Hello,

We make home therapy aids for a large rehabilitation brand, which sells them under its own name and reopens our price every year. It wants a robotic glove for hand rehabilitation after a stroke, with its controller: 30,000 sets a year, at a factory cost of €45 a set or less.

The glove goes on a weak right hand, 165 to 190 mm long. On the largest, count 105 mm from knuckle to fingertip. Such a hand can't be pushed into a closed tube. The glove must bend the fingers by 70, 90 and 50 degrees at their three joints and the thumb's two outer joints by 50 each, then open them again. We need 0.2 N m at a joint, both closing round a cup and opening, and 0.15 kg carried at each fingertip. A limp hand should close in 2.5 s.

Therapists want to rest single digits while others work, and to let the healthy left hand lead the weak one. They also want gentle warmth on the back of the hand, with the skin never above 41 °C. If the power fails, the hand must be let go.

The weak hand should carry 200 g at most, leads included, and the whole set 750 g. The controller stands on a table or lies in the healthy hand: 150 by 150 by 90 mm at most without its leads, and at least 0.7 m of lead to the glove. The brand ships only 3.7 V lithium packs. Draw 9 W at most, run an hour on a charge, and run and charge from a common 5 V, 2.4 A USB-C supply. Use is indoors, an hour a day, for at least a year.

We cut and sew cloth and mould plastics. Our sewing machines are flat-bed, so nobody can stitch inside a closed finger, and our machine for hollow mouldings takes no elastomers.

Regards

The designer's answer:

The load comes first. At a fingertip, 0.15 kg is 1.5 N, and over 105 mm that is 0.155 N m at the knuckle. So the 0.2 N m asked round a cup governs. A fist is 70 + 90 + 50 = 210 degrees, and the drive must also pull the hand open.

A rigid linkage on the back of each finger needs its pivots over the joints. On the longest hand the end joint lies about 80 mm from the knuckle, on the shortest 80 × 165/190 = 69.5 mm, so a fixed pivot there would be about 10 mm out. Cords along the palm side follow any hand. With a lever of about 10 mm they need 0.2/0.010 = 20 N each, and that pull lands on a cloth fingertip and presses the joints together. Opening takes a second set, and resting one finger takes a motor or clutch for each. I choose air: one soft bellows on the back of each digit, which bends wherever the wearer's own joints are.

**Making a push into a bend**

The folds are 18 mm across on 11.4 mm necks, a mean of 14.7 mm, or 170 mm². At 1.5 bar that gives 170 × 0.15 = 25 N. Left alone, this would push the cap off the fingertip. So each bellows is clipped to a strip, 11 mm under its axis, with a stop behind the inlet collar and another before the tip cap. The strip takes the thrust, and the couple bends the digit: 25 × 0.011 = 0.28 N m when straight. As the folds open they resist, which I estimate leaves 0.22 N m round a cup, 0.21 on the little finger.

To open the hand, a return spring of 0.2 N m would have to be overcome on every closing: 0.4/0.011 = 36 N, or 2.1 bar, above the 2.0 bar of a small pump. Vacuum costs no closing force. At 0.6 bar below the room a bellows pulls with about 9.5 N, and 22.4 mm above the joint that is 0.21 N m.

The strips are injection-moulded TPU. Between saddles, a pleated link 8.8 by 0.6 mm lets the back of the finger lengthen. Each digit has three strips, keyed and bonded end to end. Only the middle one changes with length, and clip, collar and tip cap are the same everywhere. Five bellows lengths would fit the digits better, but at €45 a set I take two: 25 folds for index, middle and ring, 19 for thumb and little finger.

The bellows are blow moulded with a 0.4 mm wall and rounded roots and crests. Polyurethane would be my first choice for flexing, but the maker's machine takes no elastomers, so they are PVC. It has to be a flexible grade near 85 Shore A; rigid PVC would not fold. This is the least certain choice in the set.

**A glove sewn flat**

The body is 2 mm loop-faced neoprene with two wings that wrap round to the palm, so the palm of a stiff hand is laid in and closed up; the fingertips still have to slip into closed caps. Two straps, one over the thumb's web and one between ring and little finger, grip the loop face wherever the hand needs them. The cloth is die-cut, but for the digits' caps, whose halves are shaped over a last and trimmed. Because the machines are flat-bed, every finger tube is a back and a palm side. The strips are stitched to the open backs through windows beside their saddles, and the side seams come last.

Warmth comes from a bought film of 1 W on 48 by 50 mm, with a 40 °C thermostat and a thermal fuse. These hard parts sink into cut-outs in a 3 mm spacer-knit lining, away from the skin.

**One pump, and a hand that is let go**

A pump, one solenoid valve and the heater draw 1.8 + 0.15 + 0.3 A at 3.7 V, or 8.3 W. The electronics add 0.5 W. Holding four digits with solenoids of their own would add 4 × 0.15 × 3.7 = 2.2 W and break the 9 W limit. So each digit has a small tapered plug valve, turned by hand through 90 degrees. Four stand 16 mm apart on an ABS manifold at the wrist, and the thumb's sits beside it. Their wings reach 11 mm and would meet when shut, so the two wings of a handle lie on different levels. A spring and E-clip draw each acetal plug in, and it comes out for greasing. Trapped air would hold a resting digit when the power fails, so a shut plug opens its digit to the room through a 1.5 mm vent. The vent opens at 46 degrees and the feed closes at 55, so no position of the handle traps air. An open plug must have its high wing toward the digit: put in the other way round, it leaks and the whole glove stays limp.

Two three-port solenoid valves in the controller reverse the air. One puts the room on the pump's inlet to close the hand; the other puts the glove there to open it. At rest, both join the glove to the room past the pump, so losing power releases pressure and vacuum alike. The power key is only a touch key, so a red push switch on the controller's front is the stop. It latches, and breaks the 1.8 + 0.15 = 1.95 A to the pump and solenoid valves. Releasing it must not drive the hand again: when the pressure doesn't follow the pump, the controller ends the session, and only the power key starts another. It is glued into the base's half of its opening. A relief valve limits the line to 1.7 bar.

The air hose is 6 mm polyurethane, about 0.8 m long, sleeved together with the heater lead. A webbing tether stitched to the cuff and clamped under the manifold takes a tug. At the controller the hose ends in a bayonet plug on an O-ring.

The controller has two ABS shells, 130 by 130 mm in plan, with the face sloped 10 degrees toward the user. The pump lies in a rubber sleeve, and two pouch cells give 3.7 × 3.6 = 13.3 Wh. For the healthy hand there is a half-finger glove with a push switch in its palm pocket. A 44 mm key bar spreads the switch under the closing fingers, presses it through a 3 mm foam pad and lands on the board after 1.2 mm, so a hard grip does not crush it.

**Building and opening it**

The open glove gets its panel, tether, finger backs and strips, then the finished lining, then the side seams. Bellows with bonded tip caps slide onto the end strips, and collars and clips snap over the necks. In the controller everything but the display stands on the base. The display is glued into the upper shell, and its ribbon is long enough to lay that shell beside the base. Four screws close the case. The feet cover them, so service starts by peeling the feet off.

**Checked against the brief**

- Closing torque: to be tested; 0.21 N m or more is estimated round a cup. In a full fist it falls to 0.18, and 0.16 on the little finger.
- Opening torque: to be tested with a snug cuff, where I estimate 0.21 N m. Missed with a loose one, where I expect 0.13: a wrist strap drawn through a ring must hold it against 5 × 9.5 = 48 N. Its course past the thumb's valve and the two hand straps has to be worked out.
- Fingertip load: to be tested; 0.155 N m is needed, more than the 0.13 I expect when opening with a loose cuff, so this needs that strap too.
- Joint angles and hand sizes: to be tested on hands. In a fist the back of a finger lengthens by 3.67 rad × 10.4 = 38 mm and the strip gives about 22, so the rest must come from slack in cap and cuff. A snug cuff on the largest hand leaves hardly any, so a fist is missed until more pleats in each link add 38 − 22 = 16 mm, and 3.67 × 9.6 − 15 = 20 mm on the little finger, whose shorter strip gives about 15; the thumb, on the same strip, lacks 1.75 × 12 − 15 = 6 mm; torque, fold strain and closing time must be reworked. On a hand that won't bend, those 22 mm push the cap along the finger, and the later 38 would push it, 38 mm deep, off the tip: such a hand needs a lower pressure, to be found by test.
- Closing in 2.5 s: to be tested, with little margin. With hose and manifold, the five bellows hold about 90 mL straight and 130 mL in a fist; at 0.6 bar that takes 1.6 × 130 − 90 = 118 mL of free air, and 4 L/min gives at most 167 mL. Full grip comes later, at about 6.5 s.
- Laying in a stiff hand: met at the palm by the opening body; missed at the fingers, which must still be pushed into closed caps and bands up to 61 mm deep. Their palm halves must fold open and close by hook and loop, with the hold tested. Resting digits: met by the hand valves. Leading with the left hand: met by the switch, as a signal to close and not a copy of each finger.
- Letting go: met. A digit whose valve is open empties through the solenoid valves. A shut valve without a vent would trap its air, and that digit would stay put until someone turned the handle; the vent opens it to the room as the feed closes. The latching push switch lets the hand go in the same way, by breaking the supply to pump and solenoid valves. That its release starts nothing is to be tested.
- Skin at 41 °C: to be tested with the pack at 4.2 V, where the film gives 1 × (4.2/3.7)² = 1.3 W, also with the thermostat stuck shut. Marked 40 °C, with the usual tolerance of 5 °C, it may open at 45 °C, so the film must be too weak to heat skin past 41 °C.
- Mass: to be weighed; the estimate is 455 + 180 + 35 = 670 g, with 180 g on the weak hand and its hose. The wrist strap and the hook and loop come on top, and have 20 g between them.
- Controller size: met, about 137 by 130 mm with the stop switch, and 75 mm high on its feet. Lead: met, 0.8 m.
- Pack voltage: met, 3.7 V. Power: to be tested at 3.7 V, where the estimated 8.8 W leaves only 0.2 W for the pump's tolerance and the converter's loss, and on a freshly charged pack, whose 4.2 V would raise the draw to 2.25 × 4.2 + 0.5 = 10 W. So above 3.7 V the controller pulses the pump, down to 80% of the time at 4.2 V: (0.8 × 1.8 + 0.45) × 4.2 + 0.5 = 8.4 W. The pump then gives about 3.6 L/min, or 150 mL in 2.5 s against the 118 mL needed, and full grip takes about 7 s. If either draw measures over 9 W, the controller must pulse the pump more. Run time: met, 13.3/9 = 1.5 h, nearer 80 minutes after losses and cut-off.
- USB-C supply: 12 W covers the 9 W draw; the charger and the 5 V converter are to be tested on the bench.
- A year's use: to be tested. At 10 s a cycle it is about 130,000 cycles on a PVC fold strained by roughly a quarter.
- €45: not costed; parts, tools and labour must be priced for 30,000 sets a year before release. One pump, hand valves, two bellows lengths and shared clips, collars and end strips serve it.

The model that follows doesn't have the wrist strap, the added pleats or the fingers' opening palm halves yet. All three hold up its release, and so do the costing, the pressure for a stiff hand and the proof that the heating film can't take skin past 41 °C.

design.py (build123d, millimetres) builds the pieces and their assembly, and ends with product, the parts list, where each made piece names the folder of its shop programs. Its other words: bodies: what moves as one, the first standing still; joins: how the copies of a body hold; joints: a tree, each at 0 in the pose drawn; stops: copies that meet at the end of a range; springs: their two ends; cables: drawn only; order: each copy with the way it comes from, and how far; show: about six seconds of the product at work; stands: false if it is held, hung or bolted down; mounted: what a wall, door or bench holds; beside: lies by the product; slings: cloth or cord fast to two bodies; bends: pressed aside as the other moves; yearly: how many are made in a year; spec: the ratings, loads, sizes and flows of such a product; drives: what moves each axis; tools: tool points with their payload. Part 1 of 3:

FILE: design.py
"""Pneumatic hand rehabilitation glove, with its pump controller and mirror glove."""
import math
from bisect import bisect
from collections import namedtuple
from functools import cache

from build123d import *


# ---- Where the three units stand
# The glove is worn on a raised right hand: x toward the thumb, y toward the fingertips, z from the back to the palm.
GLOVE = Pos(-207, 12, 215) * Rot(0, 0, 36) * Rot(90, 0, 0)
FACE_SLOPE, FACE_HEIGHT = 10, 62
FACE = Pos(0, 0, FACE_HEIGHT) * Rot(FACE_SLOPE, 0, 0)  # the middle of the controller's face, above its underside
CONTROLLER = Pos(37, -16, 185.5) * Rot(85, 0, 0) * Rot(0, 0, -4.5) * FACE.inverse()
MIRROR = Pos(149, -230, 0) * Rot(0, 0, 174)  # lying palm up on the table, y toward its fingers

# ---- Actuators: z along the digit from the collar's rear face, y out from the cloth
STRIP_W, PAD_T, STRIP_TAIL, END_STOP = 17, 1.2, 4, 2
LINK_W, LINK_T, PLEAT_H, PLEATS = 8.8, 0.6, 2, 2  # the pleated link under each group of folds
SADDLE_LENGTH, SADDLE_H, SADDLE_WALL, LEDGE_AT, LEDGE_LAND, SEWING_BAR = 7, 4.8, 1.2, 2.7, 0.6, 1.9
LOW_STOP, CATCH_L, CATCH_H = 2.7, 2, 1  # what holds collar and tip cap against the vacuum's pull
LAP_KEY_H = 2.4  # joins two strips inside a saddle
AXIS_HEIGHT = 12
FOLD_D, NECK_D, FOLD_PITCH, CREST_R, ROOT_R = 18, 11.4, 2.4, 0.8, 0.3
BELLOWS_WALL, NECK_WALL = 0.4, 0.45
FURROW_W, FURROW_DEPTH, FURROW_PITCH = 2, 1.1, 2.6  # two under each clip keep the neck round under vacuum
INLET_D, INLET_OUT, INLET_L, BEAD_D, BEAD_L, TIP_NECK, TIP_R, BOND_GAP = 6, 1.5, 8.5, 14.8, 1.8, 7, 3, 0.06
SHORT_GROUP, LONG_GROUP = 3, 5  # folds between two clips, and at each end
CLIP_L, CLIP_W, CLIP_H, CLIP_PITCH, FIRST_CLIP = 9, 14, 19.4, 16.4, 33
HOOK, CLIP_PLAY = 1.2, 0.1  # the legs hook under the ledges of the strip's saddles
COLLAR_L, COLLAR_W, COLLAR_H, COLLAR_WINDOW, COLLAR_ROOF = 16.3, 16, 21, (10.4, 13.6), 1.4
TIP_L = 9.4
END_RUN = CLIP_L / 2 + CLIP_PLAY + LONG_GROUP * FOLD_PITCH + CLIP_PLAY  # from the last clip to the tip cap
TUBE_D, TUBE_BORE, HOSE_D, HOSE_BORE, TUBE_SEAT = 5, 3, 6, 4, 4.8
DRAFT = 0.5

# ---- Cloth
NEOPRENE_T, LAMINATE_T, LINING_T, JERSEY_T, PATCH_T, FILM_T = 2, 1.5, 3, 1, 0.5, 0.3
CAP_R, CAP_L, SHORT_CAP_L, THUMB_TAPER_R, THUMB_TAPER = 10.4, 38, 32, 30, 30
BAND_L, BAND_RELIEF, SLOT_DEPTH, SLOT_W = 23, 6, 6.5, 17
BACK_ARC = 130  # degrees of the finger that its back covers
HAND_T, LAP = 37, 1  # over the cuff's inner wing; the hook tape under its outer wing
THUMB_EDGE, THUMB_SPREAD, THUMB_FOLD, THUMB_LEAN, THUMB_DROP = (38, 14), 27, 70, 12, 10
LITTLE_EDGE, LITTLE_SPREAD = (-30, 0), 18
PANEL_EDGE = 56  # the seam between the black body and the blue panel
STRAP_NECK = 9.6  # the narrow strap, where it passes between ring and little finger
HEATER_W, HEATER_L, HEATER_AT, HEATER_HEM = 48, 50, (4, 41), 4  # no stitch passes inside the hem once the film is in
THERMOSTAT, THERMAL_FUSE, HEATER_POT, HEATER_LEAD_X = (13.5, 5.4, 2.4), (4, 5, 2), (8, 8, 3), -2.5
LINING_START = 5

# name: root on the back of the hand, spread, clips, end of the cap, its radius, and for each joint its name, place and range
# The joints lie on the digit's middle line, that radius under the strip.
Digit = namedtuple("Digit", "root spread clips tip radius joints")
LONG_JOINTS = (("knuckle", 43, 70), ("middle joint", 91, 90), ("end joint", 123, 50))
DIGITS = {
    "index": Digit((22.5, 32), 8, 6, 148, CAP_R, LONG_JOINTS),
    "middle": Digit((4.5, 42), -3.5, 6, 148, CAP_R, LONG_JOINTS),
    "ring": Digit((-14.5, 35), -5, 6, 148, CAP_R, LONG_JOINTS),
    "little": Digit((-42, 32), -5, 4, 117, 9.6, (("knuckle", 41, 70), ("middle joint", 74, 90), ("end joint", 92, 50))),
    "thumb": Digit(THUMB_EDGE, THUMB_SPREAD, 4, 117, 12, (("knuckle", 58, 50), ("end joint", 90, 50))),
}
FINGERS = ("index", "middle", "ring", "little")

# ---- Finger valves and manifold
VALVE_D, VALVE_TOP, VALVE_BOTTOM, VALVE_REACH, VALVE_ARM_D = 9.4, 5.5, 6.6, 9, 7.4
PLUG_D, PLUG_TAPER, PORT_D = 6.2, 5, 2.4
REST_VENT_D = 1.5  # through it a shut plug opens its digit to the room
PLUG_FLOAT = 0.7  # the plug may seat so much deeper or higher; 0.1 on its diameter takes 0.57
HUB_D, HUB_H, WING_ROOT, WING_TIP, WING_T, WING_GAP = 8.2, 8.4, 4.4, 2.8, 2.2, 2
WING_L = 11  # short enough to pass the next handle
STOP_R, STOP_H, STOP_FROM, STOP_TO, VALVE_TURN = 3.35, 2, 16, 74, 90
SPRING_ROOM_D, SPRING_ROOM_AT = 6.6, 3.5  # the counterbore under the taper
PLUG_SPRING_D, PLUG_SPRING_WIRE, PLUG_SPRING_COILS, PLUG_SPRING_FREE, PLUG_SPRING_L = 5.8, 0.5, 2.5, 7.2, 4
STEM_D, STEM_TAIL, GROOVE_D, E_CLIP_D, E_CLIP_T = 4, 1.2, 2.3, 6, 0.6  # groove for a DIN 6799 clip 2.3
VALVE_PITCH = 16
VALVE_SPIGOT, VALVE_KEY_W, VALVE_KEY_H = 3.5, 1.6, 4.3  # a finger's valve is keyed and cemented into the manifold
MANIFOLD_W, MANIFOLD_L, MANIFOLD_H, MANIFOLD_WALL = 58, 28, 10.6, 1.8
MANIFOLD_CORNERS = (7, 3)  # rear, front
ISLAND_W, ISLAND_L, ISLAND_R, ISLAND_WALL = 38, 10.6, 4, 1.4
MANIFOLD_AT, PORT_HEIGHT, REAR_PORT, TEST_PORT = (HEATER_LEAD_X, -19), 5.6, 17, -6
SPOUT_L, SPOUT_WALL = 7, 1.1  # the rear ports' sockets stand out of the wall
TETHER_W, TETHER_T, TETHER_END, TETHER_RISE, TETHER_R = 25, 1, 28, 50, 2
CLAMP_W, CLAMP_T, CLAMP_SCREWS, CLAMP_PILOT_L, LEAD_D, LEAD_SQUEEZE = 10, 2, 14, 7.2, 3, 0.4
DIRECTOR_W, DIRECTOR_H, DIRECTOR_TIP = 0.8, 0.4, 0.1  # the ridge that an ultrasonic weld melts
LID_T, LABEL_T, LABEL_MARGIN = 2, 0.5, 1.6
THUMB_VALVE, THUMB_VALVE_LEAN, LOOP_LEGS = (36.5, -16.5, 7.5), 15, (16, 20.5)

# ---- Controller: x to the right, y to the rear, z up from its underside
CASE, CASE_CORNER, CASE_EDGE, BASE_EDGE, WALL, SEAM = 130, 18, 10, 5, 2.9, 13
CASE_DRAFT, BASE_DRAFT, LIP_T, LIP_H = 2, 3, 1.2, 2.4
POST_AT, POST_L, WELL_D, WELL_WALL = 51.5, 16, 7.3, 1.5
BOSS_D, PILOT_D, CLEAR_D, PILOT_L, BOSS_CORE = 6, 2.3, 3.2, 8.6, 3.2  # for 2.9 thread-forming screws
SMALL_BOSS_D, SMALL_PILOT_D, SMALL_CLEAR_D = 4.6, 1.75, 2.5  # for 2.2 screws
PANEL_W, PANEL_H, PANEL_R, PANEL_T = 104, 88, 1.5, 1.2
KEYS = ((-39, -20.5), (-26.5, -33.5), (0, -33.5), (26.5, -33.5), (39, -20.5))  # mode, plus, power, minus, heat
KEY_D, POWER_KEY_D, KEY_RING, KEY_RISE = 12.4, 15, 1.3, 0.8
MASK_T, LEDGE, LEDGE_T, WELL_H, BOARD_GAP = 1.6, 2.5, 1.8, 5.9, 6
DIFFUSER_W, DIFFUSER_H, DIFFUSER_T, DIFFUSER_AT = 68, 50, 0.25, 10
FIGURE_AT, FIGURE_PITCH, FIGURE_W, FIGURE_H, SEGMENT_W, SEGMENT_L = 23, 16, 8.8, 16, 1.6, 5.4
LEVELS, LEVEL_R, LEVEL_AT, LEVEL_STEP, LEVEL_L = 9, 60, -12, 7, 4.4
MODE_LAMPS, LAMP_W = ((-10, 5), (0, 5), (10, 5)), 2.6
SPRING_D, SPRING_WIRE = 10.6, 0.5
BOARD_T, CONTROL_W, CONTROL_H, CONTROL_AT = 1.6, 96, 80, -1
CONTROL_HOLES = ((-43, 34), (43, 34), (-43, -36), (43, -36), (0, -20))
POWER_X, POWER_Y, POWER_TOP = (-61.5, -22.5), (-45, 22), 9.4
POWER_HOLES = ((-57.5, -41), (-26.5, -41), (-57.5, 18), (-26.5, 18))
HEATER_PORT, HEATER_PORT_D = -14, 6.5
MIRROR_PORT, MIRROR_PORT_D = -29.5, 9.2  # clears the grip of a 3.5 jack plug
HEATER_TAGS, TAG_HOLE, JACK_AT, JACK_PEGS, JACK_PEG_D = (10.5, 5.5), 1.8, 6.3, (1.5, 8.5), 1.5  # from the power board's edge
USB_PORT, USB_PORT_W, USB_PORT_H = 6, 12.6, 6.8  # clears a USB-C plug's grip
SENSOR_AT, SENSOR_W, SENSOR_H, SENSOR_BARB = (-35, -38), 7, 3.6, 3
AIR_PORT, SOCKET_D, SOCKET_FLANGE, GRIP_D, GRIP_L = 40, 10.6, 13, 10.4, 16
STOP_PORT, STOP_BUSH_D, STOP_BEZEL_D, STOP_CAP_D, STOP_DEPTH = -33, 12, 14, 8, 18  # the stop switch, in the front wall
SOCKET_MOUTH, SOCKET_BORE, SOCKET_WAY, SOCKET_L, BRANCH_AT, NOSE_L, SEAL_ROOM = 8.2, 7.7, 1.9, 15, 11, 9, 1.6
RING_BORE, RING_CORD = 4, 2  # soft O-ring 4 x 2
LUG_R, LUG_W, LUG_T, LUG_PLAY, LOCK_TURN = 5.1, 2.6, 1.8, 0.15, 60  # the hose plug's bayonet
LOCK_RIDGE, RIDGE_W, RIDGE_LEAD, RIDGE_HOLD, LOCK_PUSH = 0.3, 1.2, 25, 60, 0.5  # the lugs rest behind two ridges, and the plug is pushed in to pass them
TONGUE_AT, TONGUE_W, TONGUE_L, TONGUE_REACH = 9, 3, 4, 9.5  # keeps the air socket from turning
BARB_D, BARB_BORE, BARB_L, BEND_R = 4.3, 2.4, 6, 7.5  # for 6 x 3 silicone tube
INNER_TUBE, SENSOR_TUBE = (6, 3), (5, 2.5)
PUMP_AT, MOTOR_D, MOTOR_L, HEAD_D, HEAD_L, NOZZLE_Y = (-4, 35.5, 21), 27.7, 33, 31, 27, 5.5
PUMP_SLEEVE_D, PUMP_SLEEVE_BORE, PUMP_SLEEVE_L, SADDLE_L, SADDLE_T, SADDLE_SPAN = 31.9, 27.1, 22, 14, 2, 42.9
SOLENOIDS, SOLENOID_Y, COIL_W, COIL_L, COIL_H, SOLENOID_HEAD = (29, 49), -9, 13, 20, 15, 9
CELL_AT, CELL_W, CELL_L, CELL_T, CELL_BOARD, CELLS = (-2, -52), 34, 52, 10, 4, 2
PLATE_T, RIB_T, FOAM_T, FOAM_GAP = 2, 1.4, 2, 1.4
RAIL_Y, RAIL_Z, TEE_ARM, TEE_X, RELIEF_X = BRANCH_AT - CASE / 2, 35, 9, 22, 1  # the tees' line
FOOT_D, FOOT_H = 12, 3.5
VENTS, VENTS_AT, VENT_W, VENT_L = 6, (24, 40), 1.5, 16
# The headers' middle, turn and pitch on the power board: JST XH at 2.5 for 3 A, JST PH at 2. The ribbon's other header is under the control board
HEADERS = {"cell": (-26.7, -17, 90, 2.5), "push valve": (-26.5, -4, 90, 2), "draw valve": (-26.5, 7, 90, 2), "pump": (-42, 18.4, 0, 2.5), "ribbon": (-36, -27, 0, 2), "stop": (-47, -39, 0, 2.5)}
RIBBON_AT, HEADER_H, WIRE_D = (-34, 0), 6, 1.2

# ---- Mirror glove: y from the cuff toward the fingers, z up from the table
CLOTH_T, PALM_H, PALM_L, CUFF_W, KNUCKLE_W = 1.5, 19, 121, 78, 92
PALM_EDGES = {1: 13, -1: 6}  # inside radii, on the little finger's side and on the thumb's
STALL_PITCH, STALL_GAP, STALL_END, BINDING_W, EDGING_W = 22, 3, 139, 7, 4
STUB_AT, STUB_D, STUB_H, STUB_NOTCH = (-23.5, 67), 25, 42, 7
TAB_W, TAB_L, TAB_R, SLIT = 76, 40, 19, (-26, -22)  # the slit under the tab
POCKET_AT, POCKET_L = (3, 95), 66
KEYCASE_L, KEYCASE_W, KEYCASE_H, KEYCASE_WALL, KEYCASE_LID, KEYCASE_DRAFT = 64, 22, 5.8, 1.2, 1.2, 3
KEY_BOARD_L, KEY_BOARD_W, KEY_BOARD_T, KEY_BOARD_AT, KEY_HOLES, PEG_D = 46, 18, 1, 7.5, ((-12, 2.5), (14, -2.5)), 2
SWITCH_W, SWITCH_H, BUTTON_D, KEY_HEIGHT, KEY_TRAVEL = 6, 1.8, 3.4, 2.5, 0.25  # a 6 x 6 x 2.5 push switch
BAR_L, BAR_W, BAR_WALL, BAR_FLANGE, BAR_FLANGE_T, BAR_PLAY = 44, 11.4, 1.2, 1.3, 1.2, 0.25
BAR_LIFT, BAR_TRAVEL, BAR_RAIL_L, KEY_PAD_W, KEY_PAD_T = 0.5, 1.2, 20, 8, 3
JACK_GRIP, USB_GRIP, COIL_AT, COIL_R, COIL_TURNS = (7, 20), (10.6, 7, 18), (0, 205), 28, 4  # the mirror glove's lead, 0.9 m

LOW = (Align.CENTER, Align.CENTER, Align.MIN)
HIGH = (Align.CENTER, Align.CENTER, Align.MAX)


def sin(degrees):
    return math.sin(math.radians(degrees))


def cos(degrees):
    return math.cos(math.radians(degrees))


def tan(degrees):
    return math.tan(math.radians(degrees))


def post(d, height, draft=DRAFT):
    """A drafted round that starts d across on z = 0 and narrows along +z, or along -z if the height is negative."""
    cone = Solid.make_cone(d / 2, d / 2 - abs(height) * tan(draft), abs(height))
    return cone if height > 0 else cone.rotate(Axis.X, 180)


def turned(profile):
    with BuildPart(mode=Mode.PRIVATE) as solid:
        with BuildSketch(Plane.XZ):
            Polygon((0, profile[0][1]), *profile, (0, profile[-1][1]), align=None)
        revolve(axis=Axis.Z)
    return solid.part


def outline(corners):
    """A face through corners (x, y) or (x, y, radius)."""
    with BuildSketch(mode=Mode.PRIVATE) as sketch:
        with BuildLine():
            Polyline(*[c[:2] for c in corners], close=True)
        make_face()
        for x, y, radius in (c for c in corners if len(c) == 3):
            fillet(sketch.vertices().sort_by_distance((x, y, 0))[0], radius)
    face = sketch.face()
    return face if face.normal_at().Z > 0 else -face


def both_sides(half):
    return [*half, *[(-c[0], *c[1:]) for c in reversed(half)]]


def rounded(w, h, r):
    return [(w / 2, -h / 2, r), (w / 2, h / 2, r), (-w / 2, h / 2, r), (-w / 2, -h / 2, r)]


# ================================================================ cloth that is cut flat and wrapped
Bend = namedtuple("Bend", "start way length angle radius")
Pattern = namedtuple("Pattern", "corners thickness wings holes", defaults=((), ()))


def wing(at, heading, t, *legs):
    """The bends of one flap, from the point at along heading: each leg is (flat run, angle, inside radius)."""
    way, reached, bends = Vector(cos(heading), sin(heading)), 0, []
    for run, angle, radius in legs:
        length = math.radians(abs(angle)) * (radius + t / 2)
        bends.append(Bend(Vector(*at) + way * (reached + run), way, length, angle, radius))
        reached += run + length
    return bends


def wrapped(bend, t, share=1.0):
    """The move that takes the flat blank, so far into the bend, to its wrapped place."""
    centre = bend.start + Vector(0, 0, t + bend.radius if bend.angle > 0 else -bend.radius)
    turn = Location((0, 0, 0), bend.way.cross(Vector(0, 0, 1)), bend.angle * share)
    return Pos(centre) * turn * Pos(-centre - bend.way * bend.length * share)


def beyond(bend, near, far, reach=400):
    side = bend.way.cross(Vector(0, 0, 1)) * reach
    a, b = bend.start + bend.way * near, bend.start + bend.way * far
    return Face(Wire.make_polygon([a - side, a + side, b + side, b - side]))


def cloth(pattern):
    """The blank of a pattern, wrapped over its bends."""
    t, blank = pattern.thickness, outline(pattern.corners)
    for hole in pattern.holes:
        blank = (blank - outline(hole)).face()
    up = Vector(0, 0, t)
    with BuildPart(mode=Mode.PRIVATE) as piece:
        base = blank.cut(*[beyond(bends[0], 0, 400) for bends in pattern.wings]) if pattern.wings else blank
        if base.faces():
            extrude(base.faces(), t, dir=(0, 0, 1))
        for bends in pattern.wings:
            place = Location()
            for bend, following in zip(bends, [*bends[1:], None]):
                side, count, sections = bend.way.cross(Vector(0, 0, 1)), 8 * math.ceil(bend.length / 10), []
                for share in (k / count for k in range(count + 1)):
                    middle = bend.start + bend.way * bend.length * share
                    ends = blank.intersect(Edge.make_line(middle - side * 400, middle + side * 400)).vertices().sort_by(Axis(middle, side))
                    a, b = Vector(ends[0]), Vector(ends[-1])
                    sections.append(place * wrapped(bend, t, share) * Face(Wire.make_polygon([a, b, b + up, a + up])))
                for k in range(0, count, 8):
                    loft(sections[k:k + 9])
                place *= wrapped(bend, t)
                for face in blank.cut(beyond(bend, -400, bend.length), *[beyond(following, 0, 400)] if following else []).faces():
                    add(place * Solid.extrude(face, up))
    return piece.part


def wrap_round(t, height, first, r1, r2):
    """Legs that take a flap through two bends, first and 180 less first, to lie height above where it began."""
    slant = height / sin(first) - (r1 + t) * tan(first / 2) - (r2 + t) * tan(90 - first / 2)
    return (-(r1 + t) * tan(first / 2), first, r1), (slant, 180 - first, r2)


def digit_place(name):
    """The actuator's frame in the glove's."""
    digit = DIGITS[name]
    place = Pos(*digit.root) * Rot(0, 0, -digit.spread)
    if name == "thumb":
        place *= Rot(0, -THUMB_FOLD, 0) * Pos(THUMB_DROP, 0) * Rot(0, 0, -THUMB_LEAN)
    return place * Rot(-90, 0, 0)


def point(place, *at):
    return (place * Pos(*at)).position


def way(place, *along):
    return point(place, *along) - place.position


def beside(name, x, along):
    """A point on the back of the hand, x from a finger's middle line."""
    return tuple(point(digit_place(name), x, 0, along))[:2]


def back_start(name):
    return DIGITS[name].joints[0][1] - 3


def cap_length(name):
    return CAP_L if DIGITS[name].clips == 6 else SHORT_CAP_L


def band_start(name):
    return DIGITS[name].tip - cap_length(name) - (BAND_L if name in FINGERS else 0)


def over_web(height, first, r1, r2):
    """Legs that take a strap from the back of the hand, round through first degrees, down onto the palm."""
    rise = height - (r1 + LAMINATE_T) * (1 - cos(first)) - (r2 + LAMINATE_T) * (1 + cos(first))
    return (0, first, r1), (rise / sin(first), 180 - first, r2)


BODY = Pattern(
    [(-19, 2), (26, 3), (72, -14, 4), (78, -29), (92, -44, 6), (123, -21, 6), (113, -2), (110, 16, 20), (100, 40), (58, 69), (50, PANEL_EDGE),
     (-38, PANEL_EDGE), (-39.5, 68), (-100, 35), (-109, 24), (-129, -6, 20), (-121, -31, 18), (-90, -45, 9), (-78, -20)], NEOPRENE_T,
    (wing(THUMB_EDGE, -THUMB_SPREAD, NEOPRENE_T, *wrap_round(NEOPRENE_T, HAND_T, THUMB_FOLD, 4, 9)),
     wing(LITTLE_EDGE, 180 + LITTLE_SPREAD, NEOPRENE_T, *wrap_round(NEOPRENE_T, HAND_T + LAP + NEOPRENE_T, 90, 4, 15))))

KNUCKLE_SIDE = CAP_R * sin(BACK_ARC / 2) + 0.5
KNUCKLES = [beside("index", KNUCKLE_SIDE, back_start("index")), beside("index", -KNUCKLE_SIDE, back_start("index")),
            (*beside("index", -KNUCKLE_SIDE, 84), 2), (*beside("middle", KNUCKLE_SIDE, 73), 2),  # the web between index and middle finger
            beside("middle", KNUCKLE_SIDE, back_start("middle")), beside("middle", -8.8, back_start("middle")),
            beside("ring", KNUCKLE_SIDE, back_start("ring")), beside("ring", -KNUCKLE_SIDE, back_start("ring")),
            beside("little", KNUCKLE_SIDE, back_start("little"))]
LITTLE_CORNER = beside("little", 6, back_start("little"))
BACK_PANEL = Pattern([(-38, PANEL_EDGE), (50, PANEL_EDGE), (56, 67, 1), *KNUCKLES, LITTLE_CORNER], NEOPRENE_T)
FILM_START, SLOT_HALF = HEATER_AT[1] - HEATER_L / 2, HEATER_POT[0] / 2 + 0.5
FUSE_AT = (HEATER_AT[0], HEATER_AT[1] + THERMOSTAT[1] + 1)
LEAD_SLOT = [(HEATER_LEAD_X + x, y) for x, y in both_sides([(-SLOT_HALF, LINING_START), (-SLOT_HALF, FILM_START + HEATER_POT[1] + 0.5)])]
CUT_OUT_WINDOW = [(HEATER_AT[0] + x, (HEATER_AT[1] + FUSE_AT[1]) / 2 + y, r) for x, y, r in rounded(16, 14, 1.5)]
LINING = Pattern(  # spacer knit; the heater's hard parts and its lead lie sunk in the window and the slot
    [(-24, LINING_START, 4), *LEAD_SLOT, (28, LINING_START, 4), (50, 56, 4), (48, 66, 3), *KNUCKLES[:-1], (-40, 68, 2)], LINING_T, holes=(CUT_OUT_WINDOW,))
COVER_HALF = HEATER_W / 2 + HEATER_HEM
FILM_COVER = Pattern(
    [(HEATER_AT[0] + x, y, 4) for x, y in both_sides([(HEATER_W / 2, LINING_START), (COVER_HALF, FILM_START), (COVER_HALF, FILM_START + HEATER_L + HEATER_HEM)])], JERSEY_T)

PALM_FACE = HAND_T + LAP + NEOPRENE_T
STRAP_BACK = PATCH_T + LAMINATE_T
WIDE_PLACE, NARROW_PLACE = Pos(45, 83, -STRAP_BACK) * Rot(0, 0, 30), Pos(-33.2, 91, -STRAP_BACK) * Rot(0, 0, 95)
WIDE_STRAP = Pattern(
    [(-45, -50, 4), (-35, -60, 4), (-23, -47, 20), (-2, -21, 5), (30, -9), (72, -9), (84, -13, 10), (155, -23, 8), (158, -2, 6), (133, 8, 40), (84, 12, 10), (72, 9),
     (48, 7), (30, 2), (-2, -2, 5), (-33, -36, 20)], LAMINATE_T,
    (wing((0, 0), 0, LAMINATE_T, *over_web(PALM_FACE + 2 * STRAP_BACK, 153, 9.5, 12)) + wing((121.7, 0), 30 - LITTLE_SPREAD, LAMINATE_T, (0, 25, 6)),))
NARROW_STRAP = Pattern(
    [(-86, -8, 4), (-68, -8, 5), (-62, -STRAP_NECK / 2), (31, -STRAP_NECK / 2), (52, -15.5, 8), (94, -36, 30), (116, -54.5, 8), (126, -58, 5), (133, -45, 4), (125, -34, 8),
     (106, -21.5, 30), (52, 2, 8), (31, STRAP_NECK / 2), (-86, STRAP_NECK / 2, 4)], LAMINATE_T,
    (wing((0, 0), 0, LAMINATE_T, *over_web(PALM_FACE + 2 * STRAP_BACK + LAMINATE_T, 137, 11.5, 16)),))
WIDE_PATCH, NARROW_PATCH = Pattern(rounded(16, 13, 1.5), PATCH_T), Pattern(rounded(13, 8, 1.5), PATCH_T)
PAD_L, PAD_FLAT, PAD_FROM = 36, 10, 38
PAD_WINGS = tuple(wing((0, 0), heading, LAMINATE_T, (PAD_FLAT, 135, 2.5), (1.6, 100, 6)) for heading in (90, -90))
PAD_HALF = PAD_WINGS[0][-1].start.Y + PAD_WINGS[0][-1].length
WEB_PAD = Pattern([(0, -PAD_HALF), (PAD_L, -PAD_HALF), (PAD_L, PAD_HALF), (0, PAD_HALF)], LAMINATE_T, PAD_WINGS)


def on_strap(place, strap, bends_passed, x, y, turn=0):
    """The frame of a strap's outer face at (x, y) of its blank."""
    for bend in strap.wings[0][:bends_passed]:
        place *= wrapped(bend, strap.thickness)
    return place * Pos(x, y) * Rot(0, 0, turn)


def round_finger(name, degrees):
    """One bend that rolls a blank, from x = 0, round a digit."""
    return wing((0, 0), 0, LAMINATE_T, (0, degrees, DIGITS[name].radius - LAMINATE_T))


def rolled_panel(name, degrees, length):
    bends = round_finger(name, degrees)
    return Pattern([(0, 0), (bends[0].length, 0), (bends[0].length, length), (0, length)], LAMINATE_T, (bends,))


def finger_back_pattern(name):
    return rolled_panel(name, BACK_ARC, band_start(name) - back_start(name))


# Band and cap are each a back and a palm side. The strip is sewn on the open backs, laid flat; the side seams come last.
BAND_ARC, TUBE_ARC = 178, 358


def band_back_pattern(name):
    return rolled_panel(name, 360 - BAND_ARC, BAND_L)


def finger_band_pattern(name):
    bends = round_finger(name, BAND_ARC)
    girth = bends[0].length
    half = [(girth / 4, BAND_RELIEF, 12), (girth / 2, BAND_RELIEF / 2), (girth / 2, BAND_L),  # from the palm side round to the seam
            (SLOT_W / 2 + 2.5, BAND_L, 3), (SLOT_W / 2 - 2.5, BAND_L - SLOT_DEPTH, 8)]
    return Pattern([(girth / 2 + c[0], *c[1:]) for c in both_sides(half)], LAMINATE_T, (bends,))


def round_place(name, along, degrees):
    """Lays a rolled blank round a digit, its x = 0 so many degrees from the digit's back."""
    radius = DIGITS[name].radius
    return digit_place(name) * Pos(0, -radius, along) * Rot(90, 0, 0) * Rot(0, degrees, 0) * Pos(0, 0, -radius)


def make_glove_body():
    return cloth(BODY)


def make_back_panel():
    return cloth(BACK_PANEL)


def make_lining():
    return cloth(LINING)


def make_film_cover():
    return cloth(FILM_COVER)


def make_wide_strap():
    return cloth(WIDE_STRAP)


def make_narrow_strap():
    return cloth(NARROW_STRAP)


def make_wide_patch():
    return cloth(WIDE_PATCH)


def make_narrow_patch():
    return cloth(NARROW_PATCH)


def make_web_pad():
    return cloth(WEB_PAD)


@cache
def make_finger_back():
    return cloth(finger_back_pattern("middle"))


def make_little_finger_back():
    return cloth(finger_back_pattern("little"))


def make_thumb_back():
    return cloth(finger_back_pattern("thumb"))


@cache
def make_finger_band():
    return cloth(finger_band_pattern("middle"))


def make_little_finger_band():
    return cloth(finger_band_pattern("little"))


@cache
def make_band_back():
    return cloth(band_back_pattern("middle"))


def make_little_band_back():
    return cloth(band_back_pattern("little"))


def half_thimble(name, inset=0.0, past=0.0):
    """Half a cap's shape, lying on its seam along y, less inset, and reaching past its mouth and its seam."""
    radius, taper = DIGITS[name].radius, 0 if name in FINGERS else THUMB_TAPER
    nose = (radius - THUMB_TAPER_R * (1 - cos(taper))) / cos(taper)
    with BuildPart(mode=Mode.PRIVATE) as solid:
        with BuildSketch():
            with BuildLine():
                tip = side = CenterArc((0, cap_length(name) - nose), nose - inset, 90, taper - 90)
                if taper:
                    side = JernArc(tip @ 1, tip % 1, THUMB_TAPER_R - inset, -taper)
                Polyline(tip @ 0, (0, -past), (radius - inset, -past), side @ 1)
            make_face()
        revolve(axis=-Axis.Y, revolution_arc=180)
        if past:
            extrude(solid.faces().filter_by(Plane.XY), past, dir=(0, 0, -1))
    return solid.part


@cache
def cap_half(name):
    with BuildPart() as half:  # a cap is two such panels, overlocked round the digit's sides and tip
        add(half_thimble(name))
        add(half_thimble(name, LAMINATE_T, 1), mode=Mode.SUBTRACT)
    return half.part


def make_finger_cap_half():
    return cap_half("middle")


def make_little_cap_half():
    return cap_half("little")


def make_thumb_cap_half():
    return cap_half("thumb")


def tape(length, width, thickness, radius=1.5):
    with BuildPart() as piece:
        with BuildSketch():
            RectangleRounded(length, width, radius)
        extrude(amount=thickness)
    return piece.part


# ================================================================ actuators
def clip_at(number):
    return FIRST_CLIP + (number - 1) * CLIP_PITCH


def tip_at(clips):
    return clip_at(clips) + END_RUN


def fold_groups(clips):
    """(start, folds) of each group."""
    starts = [COLLAR_L, *[clip_at(number) + CLIP_L / 2 for number in range(1, clips + 1)]]
    return [(start + CLIP_PLAY, SHORT_GROUP if 0 < k < clips else LONG_GROUP) for k, start in enumerate(starts)]


ROOT_CENTRE, CREST_CENTRE = NECK_D / 2 + ROOT_R, FOLD_D / 2 - CREST_R
FOLD_RISE = (CREST_CENTRE - ROOT_CENTRE, FOLD_PITCH / 2)
FLANK = math.degrees(math.atan2(*FOLD_RISE) + math.asin((CREST_R + ROOT_R) / math.hypot(*FOLD_RISE)))  # tangent to root and crest
BEAD_END = (COLLAR_L + COLLAR_WINDOW[0]) / 2 - CLIP_PLAY  # the collar's front wall stands between this bead and the first fold


def bellows_body(clips, fold_wall=0.0, neck_wall=0.0, past=0.0):
    """The shape of a bellows, less its walls, reaching past its mouth."""
    root, neck, inlet, bead = NECK_D / 2 - fold_wall, NECK_D / 2 - neck_wall, INLET_D / 2 - neck_wall, BEAD_D / 2 - neck_wall
    mouth, shoulder = -INLET_OUT - past, (fold_wall + neck_wall) / 2
    with BuildPart(mode=Mode.PRIVATE) as body:
        with BuildSketch(Plane.XZ):
            with BuildLine():
                run = [(0, mouth), (inlet, mouth), (inlet, INLET_L + shoulder / 2), (bead, BEAD_END - BEAD_L + shoulder / 2),
                       (bead, BEAD_END - shoulder), (neck, BEAD_END - shoulder)]
                for number, (at, folds) in enumerate(fold_groups(clips)):
                    for z in (clip_at(number) + side * FURROW_PITCH / 2 for side in (-1, 1) if number):
                        run += [(r, z - dz) for dz, r in both_sides([((FURROW_W + neck_wall) / 2, neck), ((FURROW_W / 4 + neck_wall) / 2, neck - FURROW_DEPTH)])]
                    Polyline(*run, (neck, at - 1), (root, at))
                    for z in (at + k * FOLD_PITCH for k in range(folds)):
                        rise = CenterArc((ROOT_CENTRE, z), ROOT_R + fold_wall, 180, -FLANK)
                        crest = CenterArc((CREST_CENTRE, z + FOLD_PITCH / 2), CREST_R - fold_wall, -FLANK, 2 * FLANK)
                        fall = CenterArc((ROOT_CENTRE, z + FOLD_PITCH), ROOT_R + fold_wall, 180 + FLANK, -FLANK)
                        Line(rise @ 1, crest @ 0)
                        Line(crest @ 1, fall @ 0)
                    run = [fall @ 1, (neck, at + folds * FOLD_PITCH + 1)]
                tip = CenterArc((NECK_D / 2 - TIP_R, tip_at(clips) + TIP_NECK - TIP_R), TIP_R - neck_wall, 0, 90)
                Polyline(*run, tip @ 0)
                Polyline(tip @ 1, (0, (tip @ 1).Y), (0, mouth))
            make_face()
        revolve(axis=Axis.Z)
    return body.part


@cache
def bellows(clips):
    # One blow moulding a digit, drawn as blown, with the digit straight. At 1.5 bar it pushes with 25 N, and at -0.6 bar it pulls with 9.5 N.
    # A fist opens each fold by 2.4 on a long finger and by 2.9 on the little one, which leaves 21 and 20 N and strains the wall by 23 and 25%.
    with BuildPart() as blown:
        add(bellows_body(clips))
        add(bellows_body(clips, BELLOWS_WALL, NECK_WALL, 1), mode=Mode.SUBTRACT)
    return blown.part


def make_long_bellows():
    return bellows(DIGITS["middle"].clips)


def make_short_bellows():
    return bellows(DIGITS["little"].clips)


# The knuckle strip carries collar and first clip, and the end strip last clip and tip cap; only the strip between them goes with the digit's length.
# For each: the clips that it carries, and those whose saddles its two tongues are keyed into.
STRIPS = {"Knuckle": ((1,), ()), "Middle": ((2, 3, 4, 5), (1, 6)), "Short": ((2, 3), (1, 4)), "End": ((1,), ())}
COLLAR_SADDLE, TIP_SADDLE = (-CLIP_PLAY, COLLAR_L + CLIP_PLAY), (tip_at(1) - CLIP_PLAY, tip_at(1) + TIP_L + CLIP_PLAY)
ON_CLOTH = (Align.CENTER, Align.MIN, Align.MIN)


def under_clips(numbers):
    return [(clip_at(number) - SADDLE_LENGTH / 2, clip_at(number) + SADDLE_LENGTH / 2) for number in numbers]


def strip_saddles(kind):
    """(from, to) of each saddle."""
    return sorted(under_clips(STRIPS[kind][0]) + {"Knuckle": [COLLAR_SADDLE], "End": [TIP_SADDLE]}.get(kind, []))


def strip_pads(kind):
    """(from, to) of the flange under each saddle."""
    ends = {"Knuckle": [(-STRIP_TAIL, COLLAR_SADDLE[1] + END_STOP)], "End": [(TIP_SADDLE[0] - CATCH_L, TIP_SADDLE[1] + END_STOP)]}
    return sorted(under_clips(STRIPS[kind][0]) + ends.get(kind, []))


def strip_tongues(kind):
    short = SADDLE_WALL + BOND_GAP
    return [(start + rear, end - front) for (start, end), (rear, front) in zip(under_clips(STRIPS[kind][1]), ((short, 0), (0, short)))]


def pleat_line(kind, level):
    """The strip seen from its side, from end to end as (z, y): a line that lies so far above the underside of the links."""
    flats = sorted(strip_pads(kind) + strip_tongues(kind))
    with BuildLine(mode=Mode.PRIVATE) as line:
        for (start, end), following in zip(flats, [*flats[1:], None]):
            edge = Line((start, level), (end, level))
            if following:
                quarter = (following[0] - end) / PLEATS / 4
                slope = 2 * math.degrees(math.atan(PLEAT_H / 2 / quarter))
                trough, crest = (quarter / sin(slope) + side * (LINK_T / 2 - level) for side in (1, -1))
                for radius, angle in ((trough, slope), (crest, -2 * slope), (trough, slope)) * PLEATS:
                    edge = JernArc(edge @ 1, edge % 1, radius, angle)
    return line.wire()


def under_pleats(kind, level, depth, width):
    """All that lies under that line, down to depth."""
    line = pleat_line(kind, level)
    start, end = (Vector(corner) for corner in line.vertices().sort_by(Axis.X)[::len(line.vertices()) - 1])
    with BuildPart(mode=Mode.PRIVATE) as solid:
        with BuildSketch(Plane.ZY):
            with BuildLine():
                add(line)
                Polyline(end, (end.X, -depth), (start.X, -depth), start)
            make_face()
        extrude(amount=width / 2, both=True)
    return solid.part


def sewing_windows(kind, height=LEDGE_AT):
    """A window under each ledge: the mould forms the ledge through it, and the thread goes round the bar outside it."""
    width = (STRIP_W - LINK_W) / 2 - SEWING_BAR
    return [Solid.make_box(width, height, end - start - 2 * SADDLE_WALL, Plane((x, 0, start + SADDLE_WALL)))
            for start, end in strip_saddles(kind) for x in (LINK_W / 2, -LINK_W / 2 - width)]


@cache
def base_strip(kind):
    # Polyurethane 55 Shore D. A digit's three strips are its tension member, from the stop behind the collar to the stop before the tip cap:
    # they take the bellows' whole thrust, 11 under its axis, so that the digit is bent without any help from the cap's friction on the skin.
    # The pleats follow the back of a closing finger and stiffen as they flatten: at 25 N a link is 3.1 longer and strained by 18%, and a key bears with 1.7 MPa.
    # On a hand that will not bend, a long actuator grows by 22 in a cap and band 61 deep, and the thumb's by 15 in a cap 32 deep.
    saddles, (clips, laps) = strip_saddles(kind), STRIPS[kind]
    stem, ledge, hollow = LINK_W / 2, NECK_D / 2 - CLIP_PLAY, (LINK_W - 2 * SADDLE_WALL, SADDLE_LENGTH - 2 * SADDLE_WALL)
    cradles = [z for start, end in under_clips(clips) for z in (start, end - SADDLE_WALL)] + [COLLAR_SADDLE[1] - SADDLE_WALL] * (kind == "Knuckle")
    stops = {"Knuckle": [(COLLAR_SADDLE[0] - END_STOP, SADDLE_H), (COLLAR_SADDLE[1], LOW_STOP)], "End": [(TIP_SADDLE[1], SADDLE_H)]}
    with BuildPart() as strip:
        add(under_pleats(kind, LINK_T, 1, LINK_W))
        add(under_pleats(kind, 0, 2, STRIP_W), mode=Mode.SUBTRACT)
        with BuildSketch(Plane.XZ):
            for start, end in strip_pads(kind):
                with Locations((0, (start + end) / 2)):
                    RectangleRounded(STRIP_W, end - start, 1)
        extrude(amount=-PAD_T)
        with Locations(*[(0, 0, start) for start, _ in under_clips(clips)]):  # a cheek before and behind each clip's hooks
            Box(2 * ledge, LEDGE_AT + LEDGE_LAND, SADDLE_LENGTH, align=ON_CLOTH)
        for start, end in saddles:
            with Locations((0, 0, start)):
                Box(LINK_W, SADDLE_H, end - start, align=ON_CLOTH)
            with BuildSketch(Plane.XY.offset(start + SADDLE_WALL)):
                Polygon(*both_sides([(ledge, LEDGE_AT), (ledge, LEDGE_AT + LEDGE_LAND), (stem, SADDLE_H)]), align=None)
            extrude(amount=end - start - 2 * SADDLE_WALL)
            with Locations((0, PAD_T, start + SADDLE_WALL)):
                Box(hollow[0], SADDLE_H, end - start - 2 * SADDLE_WALL, align=ON_CLOTH, mode=Mode.SUBTRACT)
        with BuildSketch(*[Plane.XY.offset(z) for z in cradles]):  # these close the loop round each neck
            Rectangle(hollow[0], AXIS_HEIGHT, align=(Align.CENTER, Align.MIN))
            with Locations((0, AXIS_HEIGHT)):
                Circle(NECK_D / 2, mode=Mode.SUBTRACT)
        extrude(amount=SADDLE_WALL)
        for start, height in stops.get(kind, []):
            with Locations((0, 0, start)):
                Box(STRIP_W - 2, height, END_STOP, align=ON_CLOTH)
        if kind == "End":
            with BuildSketch(*[Plane.ZY.offset(side * (CLIP_W - HOOK) / 2) for side in (1, -1)]):  # the tip cap slides on over these two catches
                Polygon((TIP_SADDLE[0] - CATCH_L, PAD_T), (TIP_SADDLE[0], PAD_T), (TIP_SADDLE[0], PAD_T + CATCH_H), align=None)
            extrude(amount=CATCH_L / 2, both=True)
        if laps:
            with BuildSketch(Plane.XZ.offset(-LINK_T)):  # a key on each tongue
                with Locations(*[(0, clip_at(number)) for number in laps]):
                    Rectangle(*[size - 2 * BOND_GAP for size in hollow])
                    Rectangle(*[size - 2 * SADDLE_WALL for size in hollow], mode=Mode.SUBTRACT)
            extrude(amount=-LAP_KEY_H)
        else:
            with Locations((0, 0, FIRST_CLIP - hollow[1] / 2)):  # this saddle is open below, for a tongue and its key
                Box(hollow[0], PAD_T, hollow[1], align=ON_CLOTH, mode=Mode.SUBTRACT)
                with Locations((0, 0, -SADDLE_WALL * (kind == "End"))):
                    Box(LINK_W + 2 * BOND_GAP, LINK_T, hollow[1] + SADDLE_WALL, align=ON_CLOTH, mode=Mode.SUBTRACT)
        add(sewing_windows(kind), mode=Mode.SUBTRACT)
    return strip.part


def make_knuckle_strip():
    return base_strip("Knuckle")


def make_middle_strip():
    return base_strip("Middle")


def make_short_strip():
    return base_strip("Short")


def make_end_strip():
    return base_strip("End")


def arch(width, height, bevel, slot):
    """The outline of a clip, collar or tip cap: two hooked legs, a slot between them and a flat top."""
    leg, hook, catch = NECK_D / 2, NECK_D / 2 - HOOK, LEDGE_AT - CLIP_PLAY / 2
    return both_sides([(leg, slot), (leg, catch), (hook, catch), (hook, catch - 0.5), (hook + 0.6, PAD_T),
                       (width / 2, PAD_T), (width / 2, height - 1.4 * bevel), (width / 2 - bevel, height)])


def make_clip():
    with BuildPart() as clip:  # it snaps over a neck onto its saddle: 1.1 of hook a side, loaded to 1 MPa in a fist
        with BuildSketch():
            Polygon(*arch(CLIP_W, CLIP_H, 2.4, AXIS_HEIGHT), align=None)
            with Locations((0, AXIS_HEIGHT)):
                Circle(NECK_D / 2, mode=Mode.SUBTRACT)
        extrude(amount=CLIP_L / 2, both=True, taper=DRAFT)
        with Locations(*[(0, LEDGE_AT, side * (SADDLE_LENGTH / 2 - SADDLE_WALL - CLIP_PLAY + CLIP_L / 2)) for side in (1, -1)]):
            Box(NECK_D + CLIP_PLAY, 2 * LEDGE_AT, CLIP_L, mode=Mode.SUBTRACT)
    return clip.part


def make_tip_cap():
    with BuildPart() as cap:  # bonded on the bellows' end, and slid along its saddle up to the strip's stop; the ledges take its tilt, 38 N at 4 MPa
        with BuildSketch():
            Polygon(*arch(CLIP_W, CLIP_H, 2.4, SADDLE_H + CLIP_PLAY), align=None)
        extrude(amount=TIP_L, taper=DRAFT)
        fillet(cap.faces().sort_by(Axis.Z)[-1].edges().group_by(Axis.Y)[-1], 2)
        with Locations((0, AXIS_HEIGHT)):
            add(post(NECK_D + 2 * BOND_GAP, TIP_NECK + CLIP_PLAY), mode=Mode.SUBTRACT)
    return cap.part


def make_inlet_collar():
    with BuildPart() as collar:  # a long clip with a window in each side, snapped on between two stops of the strip
        with BuildSketch(Plane.XY.offset(COLLAR_L / 2)):
            Polygon(*arch(COLLAR_W, COLLAR_H, 0.7, AXIS_HEIGHT), align=None)
            with Locations((0, AXIS_HEIGHT)):
                Circle(NECK_D / 2, mode=Mode.SUBTRACT)
        extrude(amount=COLLAR_L / 2, both=True, taper=DRAFT)
        add(collar_window(), mode=Mode.SUBTRACT)
    return collar.part


def collar_window():
    with BuildPart(mode=Mode.PRIVATE) as window:
        with BuildSketch(Plane.ZY):
            with Locations((COLLAR_L / 2, COLLAR_H - COLLAR_ROOF - COLLAR_WINDOW[1] / 2)):
                RectangleRounded(*COLLAR_WINDOW, 0.3)
        extrude(amount=2 * COLLAR_W, both=True, taper=-DRAFT)
    return window.part


# ================================================================ finger valves and manifold: z out from the hand, y toward the fingers
def sector(inner, outer, start, end):
    with BuildSketch(mode=Mode.PRIVATE) as sketch:
        with BuildLine():
            outside, inside = CenterArc((0, 0), outer, start, end - start), CenterArc((0, 0), inner, start, end - start)
            Line(outside @ 0, inside @ 0)
            Line(outside @ 1, inside @ 1)
        make_face()
    return sketch.face()


def valve_spigot(length, play=0.0):
    """A valve's rear arm with the key under it, along z."""
    with BuildPart(mode=Mode.PRIVATE) as spigot:
        with BuildSketch():
            Circle(VALVE_ARM_D / 2 + play)
            Rectangle(VALVE_KEY_W + 2 * play, VALVE_KEY_H + play, align=(Align.CENTER, Align.MAX))
        extrude(amount=length, taper=DRAFT if play else 0)
    return spigot.part


def make_valve_body():
    with BuildPart() as body:
        add([post(VALVE_D, VALVE_TOP), post(VALVE_D, -VALVE_BOTTOM)])
        Cylinder(VALVE_ARM_D / 2, VALVE_REACH, rotation=(-90, 0, 0), align=LOW)
        add(Rot(90, 0, 0) * valve_spigot(VALVE_REACH + VALVE_SPIGOT))
        with BuildSketch(Plane.XY.offset(VALVE_TOP)):  # two lugs stop the plug, open and shut
            with PolarLocations(0, 2):
                add(sector(STOP_R, VALVE_D / 2 - 0.1, STOP_FROM, STOP_TO))
        extrude(amount=STOP_H)
        with Locations((0, 0, VALVE_TOP)):
            add(post(PLUG_D, -VALVE_TOP - SPRING_ROOM_AT, PLUG_TAPER), mode=Mode.SUBTRACT)
        with Locations((0, 0, -VALVE_BOTTOM)):
            add(post(SPRING_ROOM_D, VALVE_BOTTOM - SPRING_ROOM_AT), mode=Mode.SUBTRACT)
        for side, reach in ((1, VALVE_REACH), (-1, VALVE_REACH + VALVE_SPIGOT)):
            with Locations(Location((0, side * reach, 0), (side * 90, 0, 0))):
                add([post(TUBE_D + 2 * BOND_GAP, TUBE_SEAT), post(PORT_D + 0.1, reach)], mode=Mode.SUBTRACT)
        Cylinder(REST_VENT_D / 2, VALVE_D, rotation=(0, -90, 0), align=LOW, mode=Mode.SUBTRACT)  # the vent to the room
    return body.part


HUB_Z = VALVE_TOP + PLUG_FLOAT
GROOVE_Z = -SPRING_ROOM_AT - PLUG_SPRING_L - E_CLIP_T
STEM_END = GROOVE_Z - STEM_TAIL
WING_LEVELS = {1: HUB_Z + HUB_H - WING_T, -1: HUB_Z + HUB_H - 2 * WING_T - WING_GAP}  # on two levels, so that shut handles pass however their plugs seat

def make_valve_plug():
    with BuildPart() as plug:  # a greased taper, open with its wings along the tube
        with Locations((0, 0, HUB_Z)):
            add([post(HUB_D, HUB_H), post(PLUG_D + 2 * PLUG_FLOAT * tan(PLUG_TAPER), -SPRING_ROOM_AT - HUB_Z, PLUG_TAPER)])
        add(turned([(STEM_D / 2 - 0.4, STEM_END), (STEM_D / 2, STEM_END + 0.4), (STEM_D / 2, GROOVE_Z), (GROOVE_D / 2, GROOVE_Z),
                    (GROOVE_D / 2, GROOVE_Z + E_CLIP_T + 0.05), (STEM_D / 2, GROOVE_Z + E_CLIP_T + 0.05), (STEM_D / 2 + 0.2, -SPRING_ROOM_AT)]))
        for side, level in WING_LEVELS.items():
            with BuildSketch(Plane.XY.offset(level)):
                add(outline(both_sides([(WING_ROOT / 2, side * HUB_D / 4), (WING_ROOT / 2, side * HUB_D / 2), (WING_TIP / 2, side * WING_L, 1.2)])))
            extrude(amount=WING_T)
        with BuildSketch(Plane.XY.offset(HUB_Z)):
            with PolarLocations(0, 2):
                add(sector(STOP_R - 0.15, HUB_D, STOP_FROM - VALVE_TURN, STOP_TO))
        extrude(amount=STOP_H, mode=Mode.SUBTRACT)
        with Locations((0, 0, HUB_Z + HUB_H)):
            add([post(HUB_D - 3.2, -3.4, 8), post(PLUG_D - 2.8, -HUB_H - 3, 1)], mode=Mode.SUBTRACT)
        Cylinder(PORT_D / 2, PLUG_D + 1, rotation=(90, 0, 0), mode=Mode.SUBTRACT)
        Cylinder(REST_VENT_D / 2, PLUG_D, rotation=(0, 90, 0), align=LOW, mode=Mode.SUBTRACT)  # shut, it faces the digit, and the bore faces the vent
    return plug.part


def make_valve_spring():
    # 1.5 N/mm, drawn as a sleeve. It draws the taper in with 4.7 N, and with 3.6 to 5.7 N wherever the plug seats, against 2.2 N of lift at 1.7 bar.
    # So the plug seals, stays set and turns with 0.03 N m. With the clip off it comes out to be greased
    return tube(Edge.make_line((0, 0, 0), (0, 0, PLUG_SPRING_L)), PLUG_SPRING_D, PLUG_SPRING_D - 2 * PLUG_SPRING_WIRE)


def make_e_clip():
    with BuildPart() as clip:
        with BuildSketch():
            Circle(E_CLIP_D / 2)
            Circle(GROOVE_D / 2, mode=Mode.SUBTRACT)
            Rectangle(E_CLIP_D, 0.8 * GROOVE_D, align=(Align.MIN, Align.CENTER), mode=Mode.SUBTRACT)
        extrude(amount=E_CLIP_T)
    return clip.part


def weld_ridge(course):
    """The energy director that runs under a lid, along course(inset)."""
    # The horn melts it into a seam 1.2 wide. A lid is drawn lying on its ridge, 0.4 above its welded place
    with BuildPart(mode=Mode.PRIVATE) as ridge:
        for side, mode in ((-1, Mode.ADD), (1, Mode.SUBTRACT)):
            loft([course(side * DIRECTOR_W / 2), Pos(0, 0, -DIRECTOR_H) * course(side * DIRECTOR_TIP / 2)], mode=mode)
    return ridge.part


def manifold_outline(inset):
    x, y = MANIFOLD_W / 2 - inset, MANIFOLD_L / 2 - inset
    rear, front = (radius - inset for radius in MANIFOLD_CORNERS)
    return [(-x, -y, rear), (x, -y, rear), (x, y, front), (-x, y, front)]


VALVE_X = {name: (k - 1.5) * VALVE_PITCH for k, name in enumerate(FINGERS)}
# Each port's frame stands on the wall and points in; with it go the tube's diameter and bore.
MANIFOLD_PORTS = [(Location((-REAR_PORT, -MANIFOLD_L / 2, PORT_HEIGHT), (-90, 0, 0)), TUBE_D, TUBE_BORE),
                  (Location((REAR_PORT, -MANIFOLD_L / 2, PORT_HEIGHT), (-90, 0, 0)), HOSE_D, HOSE_BORE)]
VALVE_PORTS = [Location((x, MANIFOLD_L / 2, PORT_HEIGHT), (90, 0, 0)) for x in VALVE_X.values()]
TEST_PLACE = Location((MANIFOLD_W / 2 - 0.3, TEST_PORT, PORT_HEIGHT), (0, 90, 0))  # the leak test's port, shut by a screw set in sealant
PORT_BOSS, VALVE_BOSS = 6.2, VALVE_SPIGOT + 1.4


def port_bore(place, d, bore):
    """The tube is bonded over 11.8: a tug of 50 N on the hose puts 0.2 MPa on the glue."""
    return [place * Pos(0, 0, TUBE_SEAT) * post(d + BOND_GAP, -TUBE_SEAT - SPOUT_L, -DRAFT), place * post(bore, PORT_BOSS + 0.5)]


def valve_seat(place):
    return [place * valve_spigot(VALVE_SPIGOT, BOND_GAP), place * post(TUBE_BORE, VALVE_BOSS + 0.5)]


def island(inset):
    return outline(rounded(ISLAND_W - 2 * inset, ISLAND_L - 2 * inset, ISLAND_R - inset))


def make_manifold_body():
    with BuildPart() as body:
        with BuildSketch(Plane.XY.offset(MANIFOLD_H)):
            add(outline(manifold_outline(0)))
        extrude(amount=-MANIFOLD_H, taper=DRAFT)
        with BuildSketch(Plane.XY.offset(MANIFOLD_H)):
            add(outline(manifold_outline(MANIFOLD_WALL)))
        extrude(amount=MANIFOLD_WALL - MANIFOLD_H, taper=DRAFT, mode=Mode.SUBTRACT)
        for place, d, _ in MANIFOLD_PORTS:
            x, y, _ = place.position
            add(place * Pos(0, 0, 1) * post(d + 2 * SPOUT_WALL + 0.3, -SPOUT_L - 1))
            with BuildSketch(Plane.XY.offset(1)):
                with Locations((x, y - math.copysign(PORT_BOSS / 2 + 0.5, y))):
                    Rectangle(d + 2.6, PORT_BOSS - 1)
            extrude(amount=PORT_HEIGHT + d / 2 + 0.1, taper=DRAFT)
        with BuildSketch(Plane.XY.offset(1)):
            with Locations((MANIFOLD_W / 2 - PORT_BOSS / 2 - 0.5, TEST_PORT)):
                Rectangle(PORT_BOSS - 1, BOSS_D + 0.4)
        extrude(amount=PORT_HEIGHT + 2.2, taper=DRAFT)
        with BuildSketch(Plane.XY.offset(1)):
            with Locations(*[(x, (MANIFOLD_L - VALVE_BOSS - 1) / 2) for x in VALVE_X.values()]):
                Rectangle(VALVE_ARM_D + 2.6, VALVE_BOSS - 1)
            add(island(0))  # the lid is welded to this closed wall too, and spans 8 at most: 2.3 MPa at 1.7 bar
        extrude(amount=MANIFOLD_H - 1, taper=DRAFT)
        extrude(Pos(0, 0, MANIFOLD_H) * island(ISLAND_WALL), MANIFOLD_WALL - MANIFOLD_H, taper=DRAFT, mode=Mode.SUBTRACT)
        with GridLocations(CLAMP_SCREWS, 0, 2, 1):  # the clamp's screws end inside the island, out of the air's way
            add(post(SMALL_BOSS_D + 0.4, CLAMP_PILOT_L + 1.4))
            add(post(SMALL_PILOT_D + 0.05, CLAMP_PILOT_L), mode=Mode.SUBTRACT)
        for port in MANIFOLD_PORTS:
            add(port_bore(*port), mode=Mode.SUBTRACT)
        for place in VALVE_PORTS:
            add(valve_seat(place), mode=Mode.SUBTRACT)
        with Locations(TEST_PLACE):
            Cylinder(BOSS_D / 2, 1, align=LOW, mode=Mode.SUBTRACT)
            add(post(PILOT_D, -PORT_BOSS - 0.5), mode=Mode.SUBTRACT)
    return body.part


def make_manifold_lid():
    with BuildPart() as lid:  # one unbroken ridge runs on the rim and one on the island; the seams carry 0.7 MPa at 1.7 bar
        add(Solid.extrude(outline(manifold_outline(0)), (0, 0, LID_T)))
        add(weld_ridge(lambda inset: outline(manifold_outline(MANIFOLD_WALL / 2 + inset))))
        add(weld_ridge(lambda inset: island(ISLAND_WALL / 2 + inset)))
        with BuildSketch():  # the tongue that locates it for welding
            add(island(ISLAND_WALL + 0.1))
            add(island(ISLAND_WALL + 1.3), mode=Mode.SUBTRACT)
        extrude(amount=-DIRECTOR_H - 0.8)
        with BuildSketch(Plane.XY.offset(LID_T)):
            add(outline(manifold_outline(LABEL_MARGIN - 0.2)))
        extrude(amount=-LABEL_T, mode=Mode.SUBTRACT)
    return lid.part


LABEL = Pattern(manifold_outline(LABEL_MARGIN), LABEL_T)


def make_label_plate():
    return cloth(LABEL)


# Polyester webbing, box-stitched to the cuff over 25 by 25 and clamped under the manifold: a pull on the hose goes into the glove, not into the tubes
TETHER_STEP = AXIS_HEIGHT - PORT_HEIGHT - TETHER_T
TETHER_WING = wing((0, 0), 90, TETHER_T, (CLAMP_W - 1, -TETHER_RISE, TETHER_R),
                   ((TETHER_STEP - (2 * TETHER_R + TETHER_T) * (1 - cos(TETHER_RISE))) / sin(TETHER_RISE), TETHER_RISE, TETHER_R))
TETHER_TAKE_UP = -(wrapped(TETHER_WING[0], TETHER_T) * wrapped(TETHER_WING[1], TETHER_T)).position.Y
TETHER = Pattern(both_sides([(TETHER_W / 2, -CLAMP_W, 2), (TETHER_W / 2, TETHER_END - MANIFOLD_AT[1] + TETHER_TAKE_UP, 2)]), TETHER_T, (TETHER_WING,),
                 [[(side * CLAMP_SCREWS / 2 + x, y, r) for x, y, r in rounded(SMALL_CLEAR_D, SMALL_CLEAR_D, 1.2)] for side in (1, -1)])


def make_tether():
    return cloth(TETHER)


def make_lead_clamp():
    with BuildPart() as clamp:  # it squeezes the tether, and the heater lead in its groove; its hump keeps the screws' heads off the wrist
        with BuildSketch(Plane.XZ):
            Rectangle(TETHER_W + 1, 2 * CLAMP_T)
            with Locations((0, -LEAD_SQUEEZE)):
                SlotOverall(2 * (LEAD_D + CLAMP_T), LEAD_D + 2 * CLAMP_T, rotation=90)
                SlotOverall(2 * LEAD_D, LEAD_D, rotation=90, mode=Mode.SUBTRACT)
        extrude(amount=CLAMP_W, both=True)
        with BuildSketch():
            RectangleRounded(TETHER_W, CLAMP_W, 3)
        extrude(amount=2 * LEAD_D, taper=1, mode=Mode.INTERSECT)
        with GridLocations(CLAMP_SCREWS, 0, 2, 1):
            Hole(SMALL_CLEAR_D / 2)
    return clamp.part


# ================================================================ tubes, hose and sleeve
MANIFOLD = Pos(*MANIFOLD_AT, PORT_HEIGHT - AXIS_HEIGHT) * Rot(0, 180, 0)
VALVES = {name: MANIFOLD * Pos(x, MANIFOLD_L / 2 + VALVE_REACH, PORT_HEIGHT) for name, x in VALVE_X.items()}
VALVES["thumb"] = Pos(*THUMB_VALVE) * Rot(0, 0, -THUMB_VALVE_LEAN) * Rot(0, 90, 0)
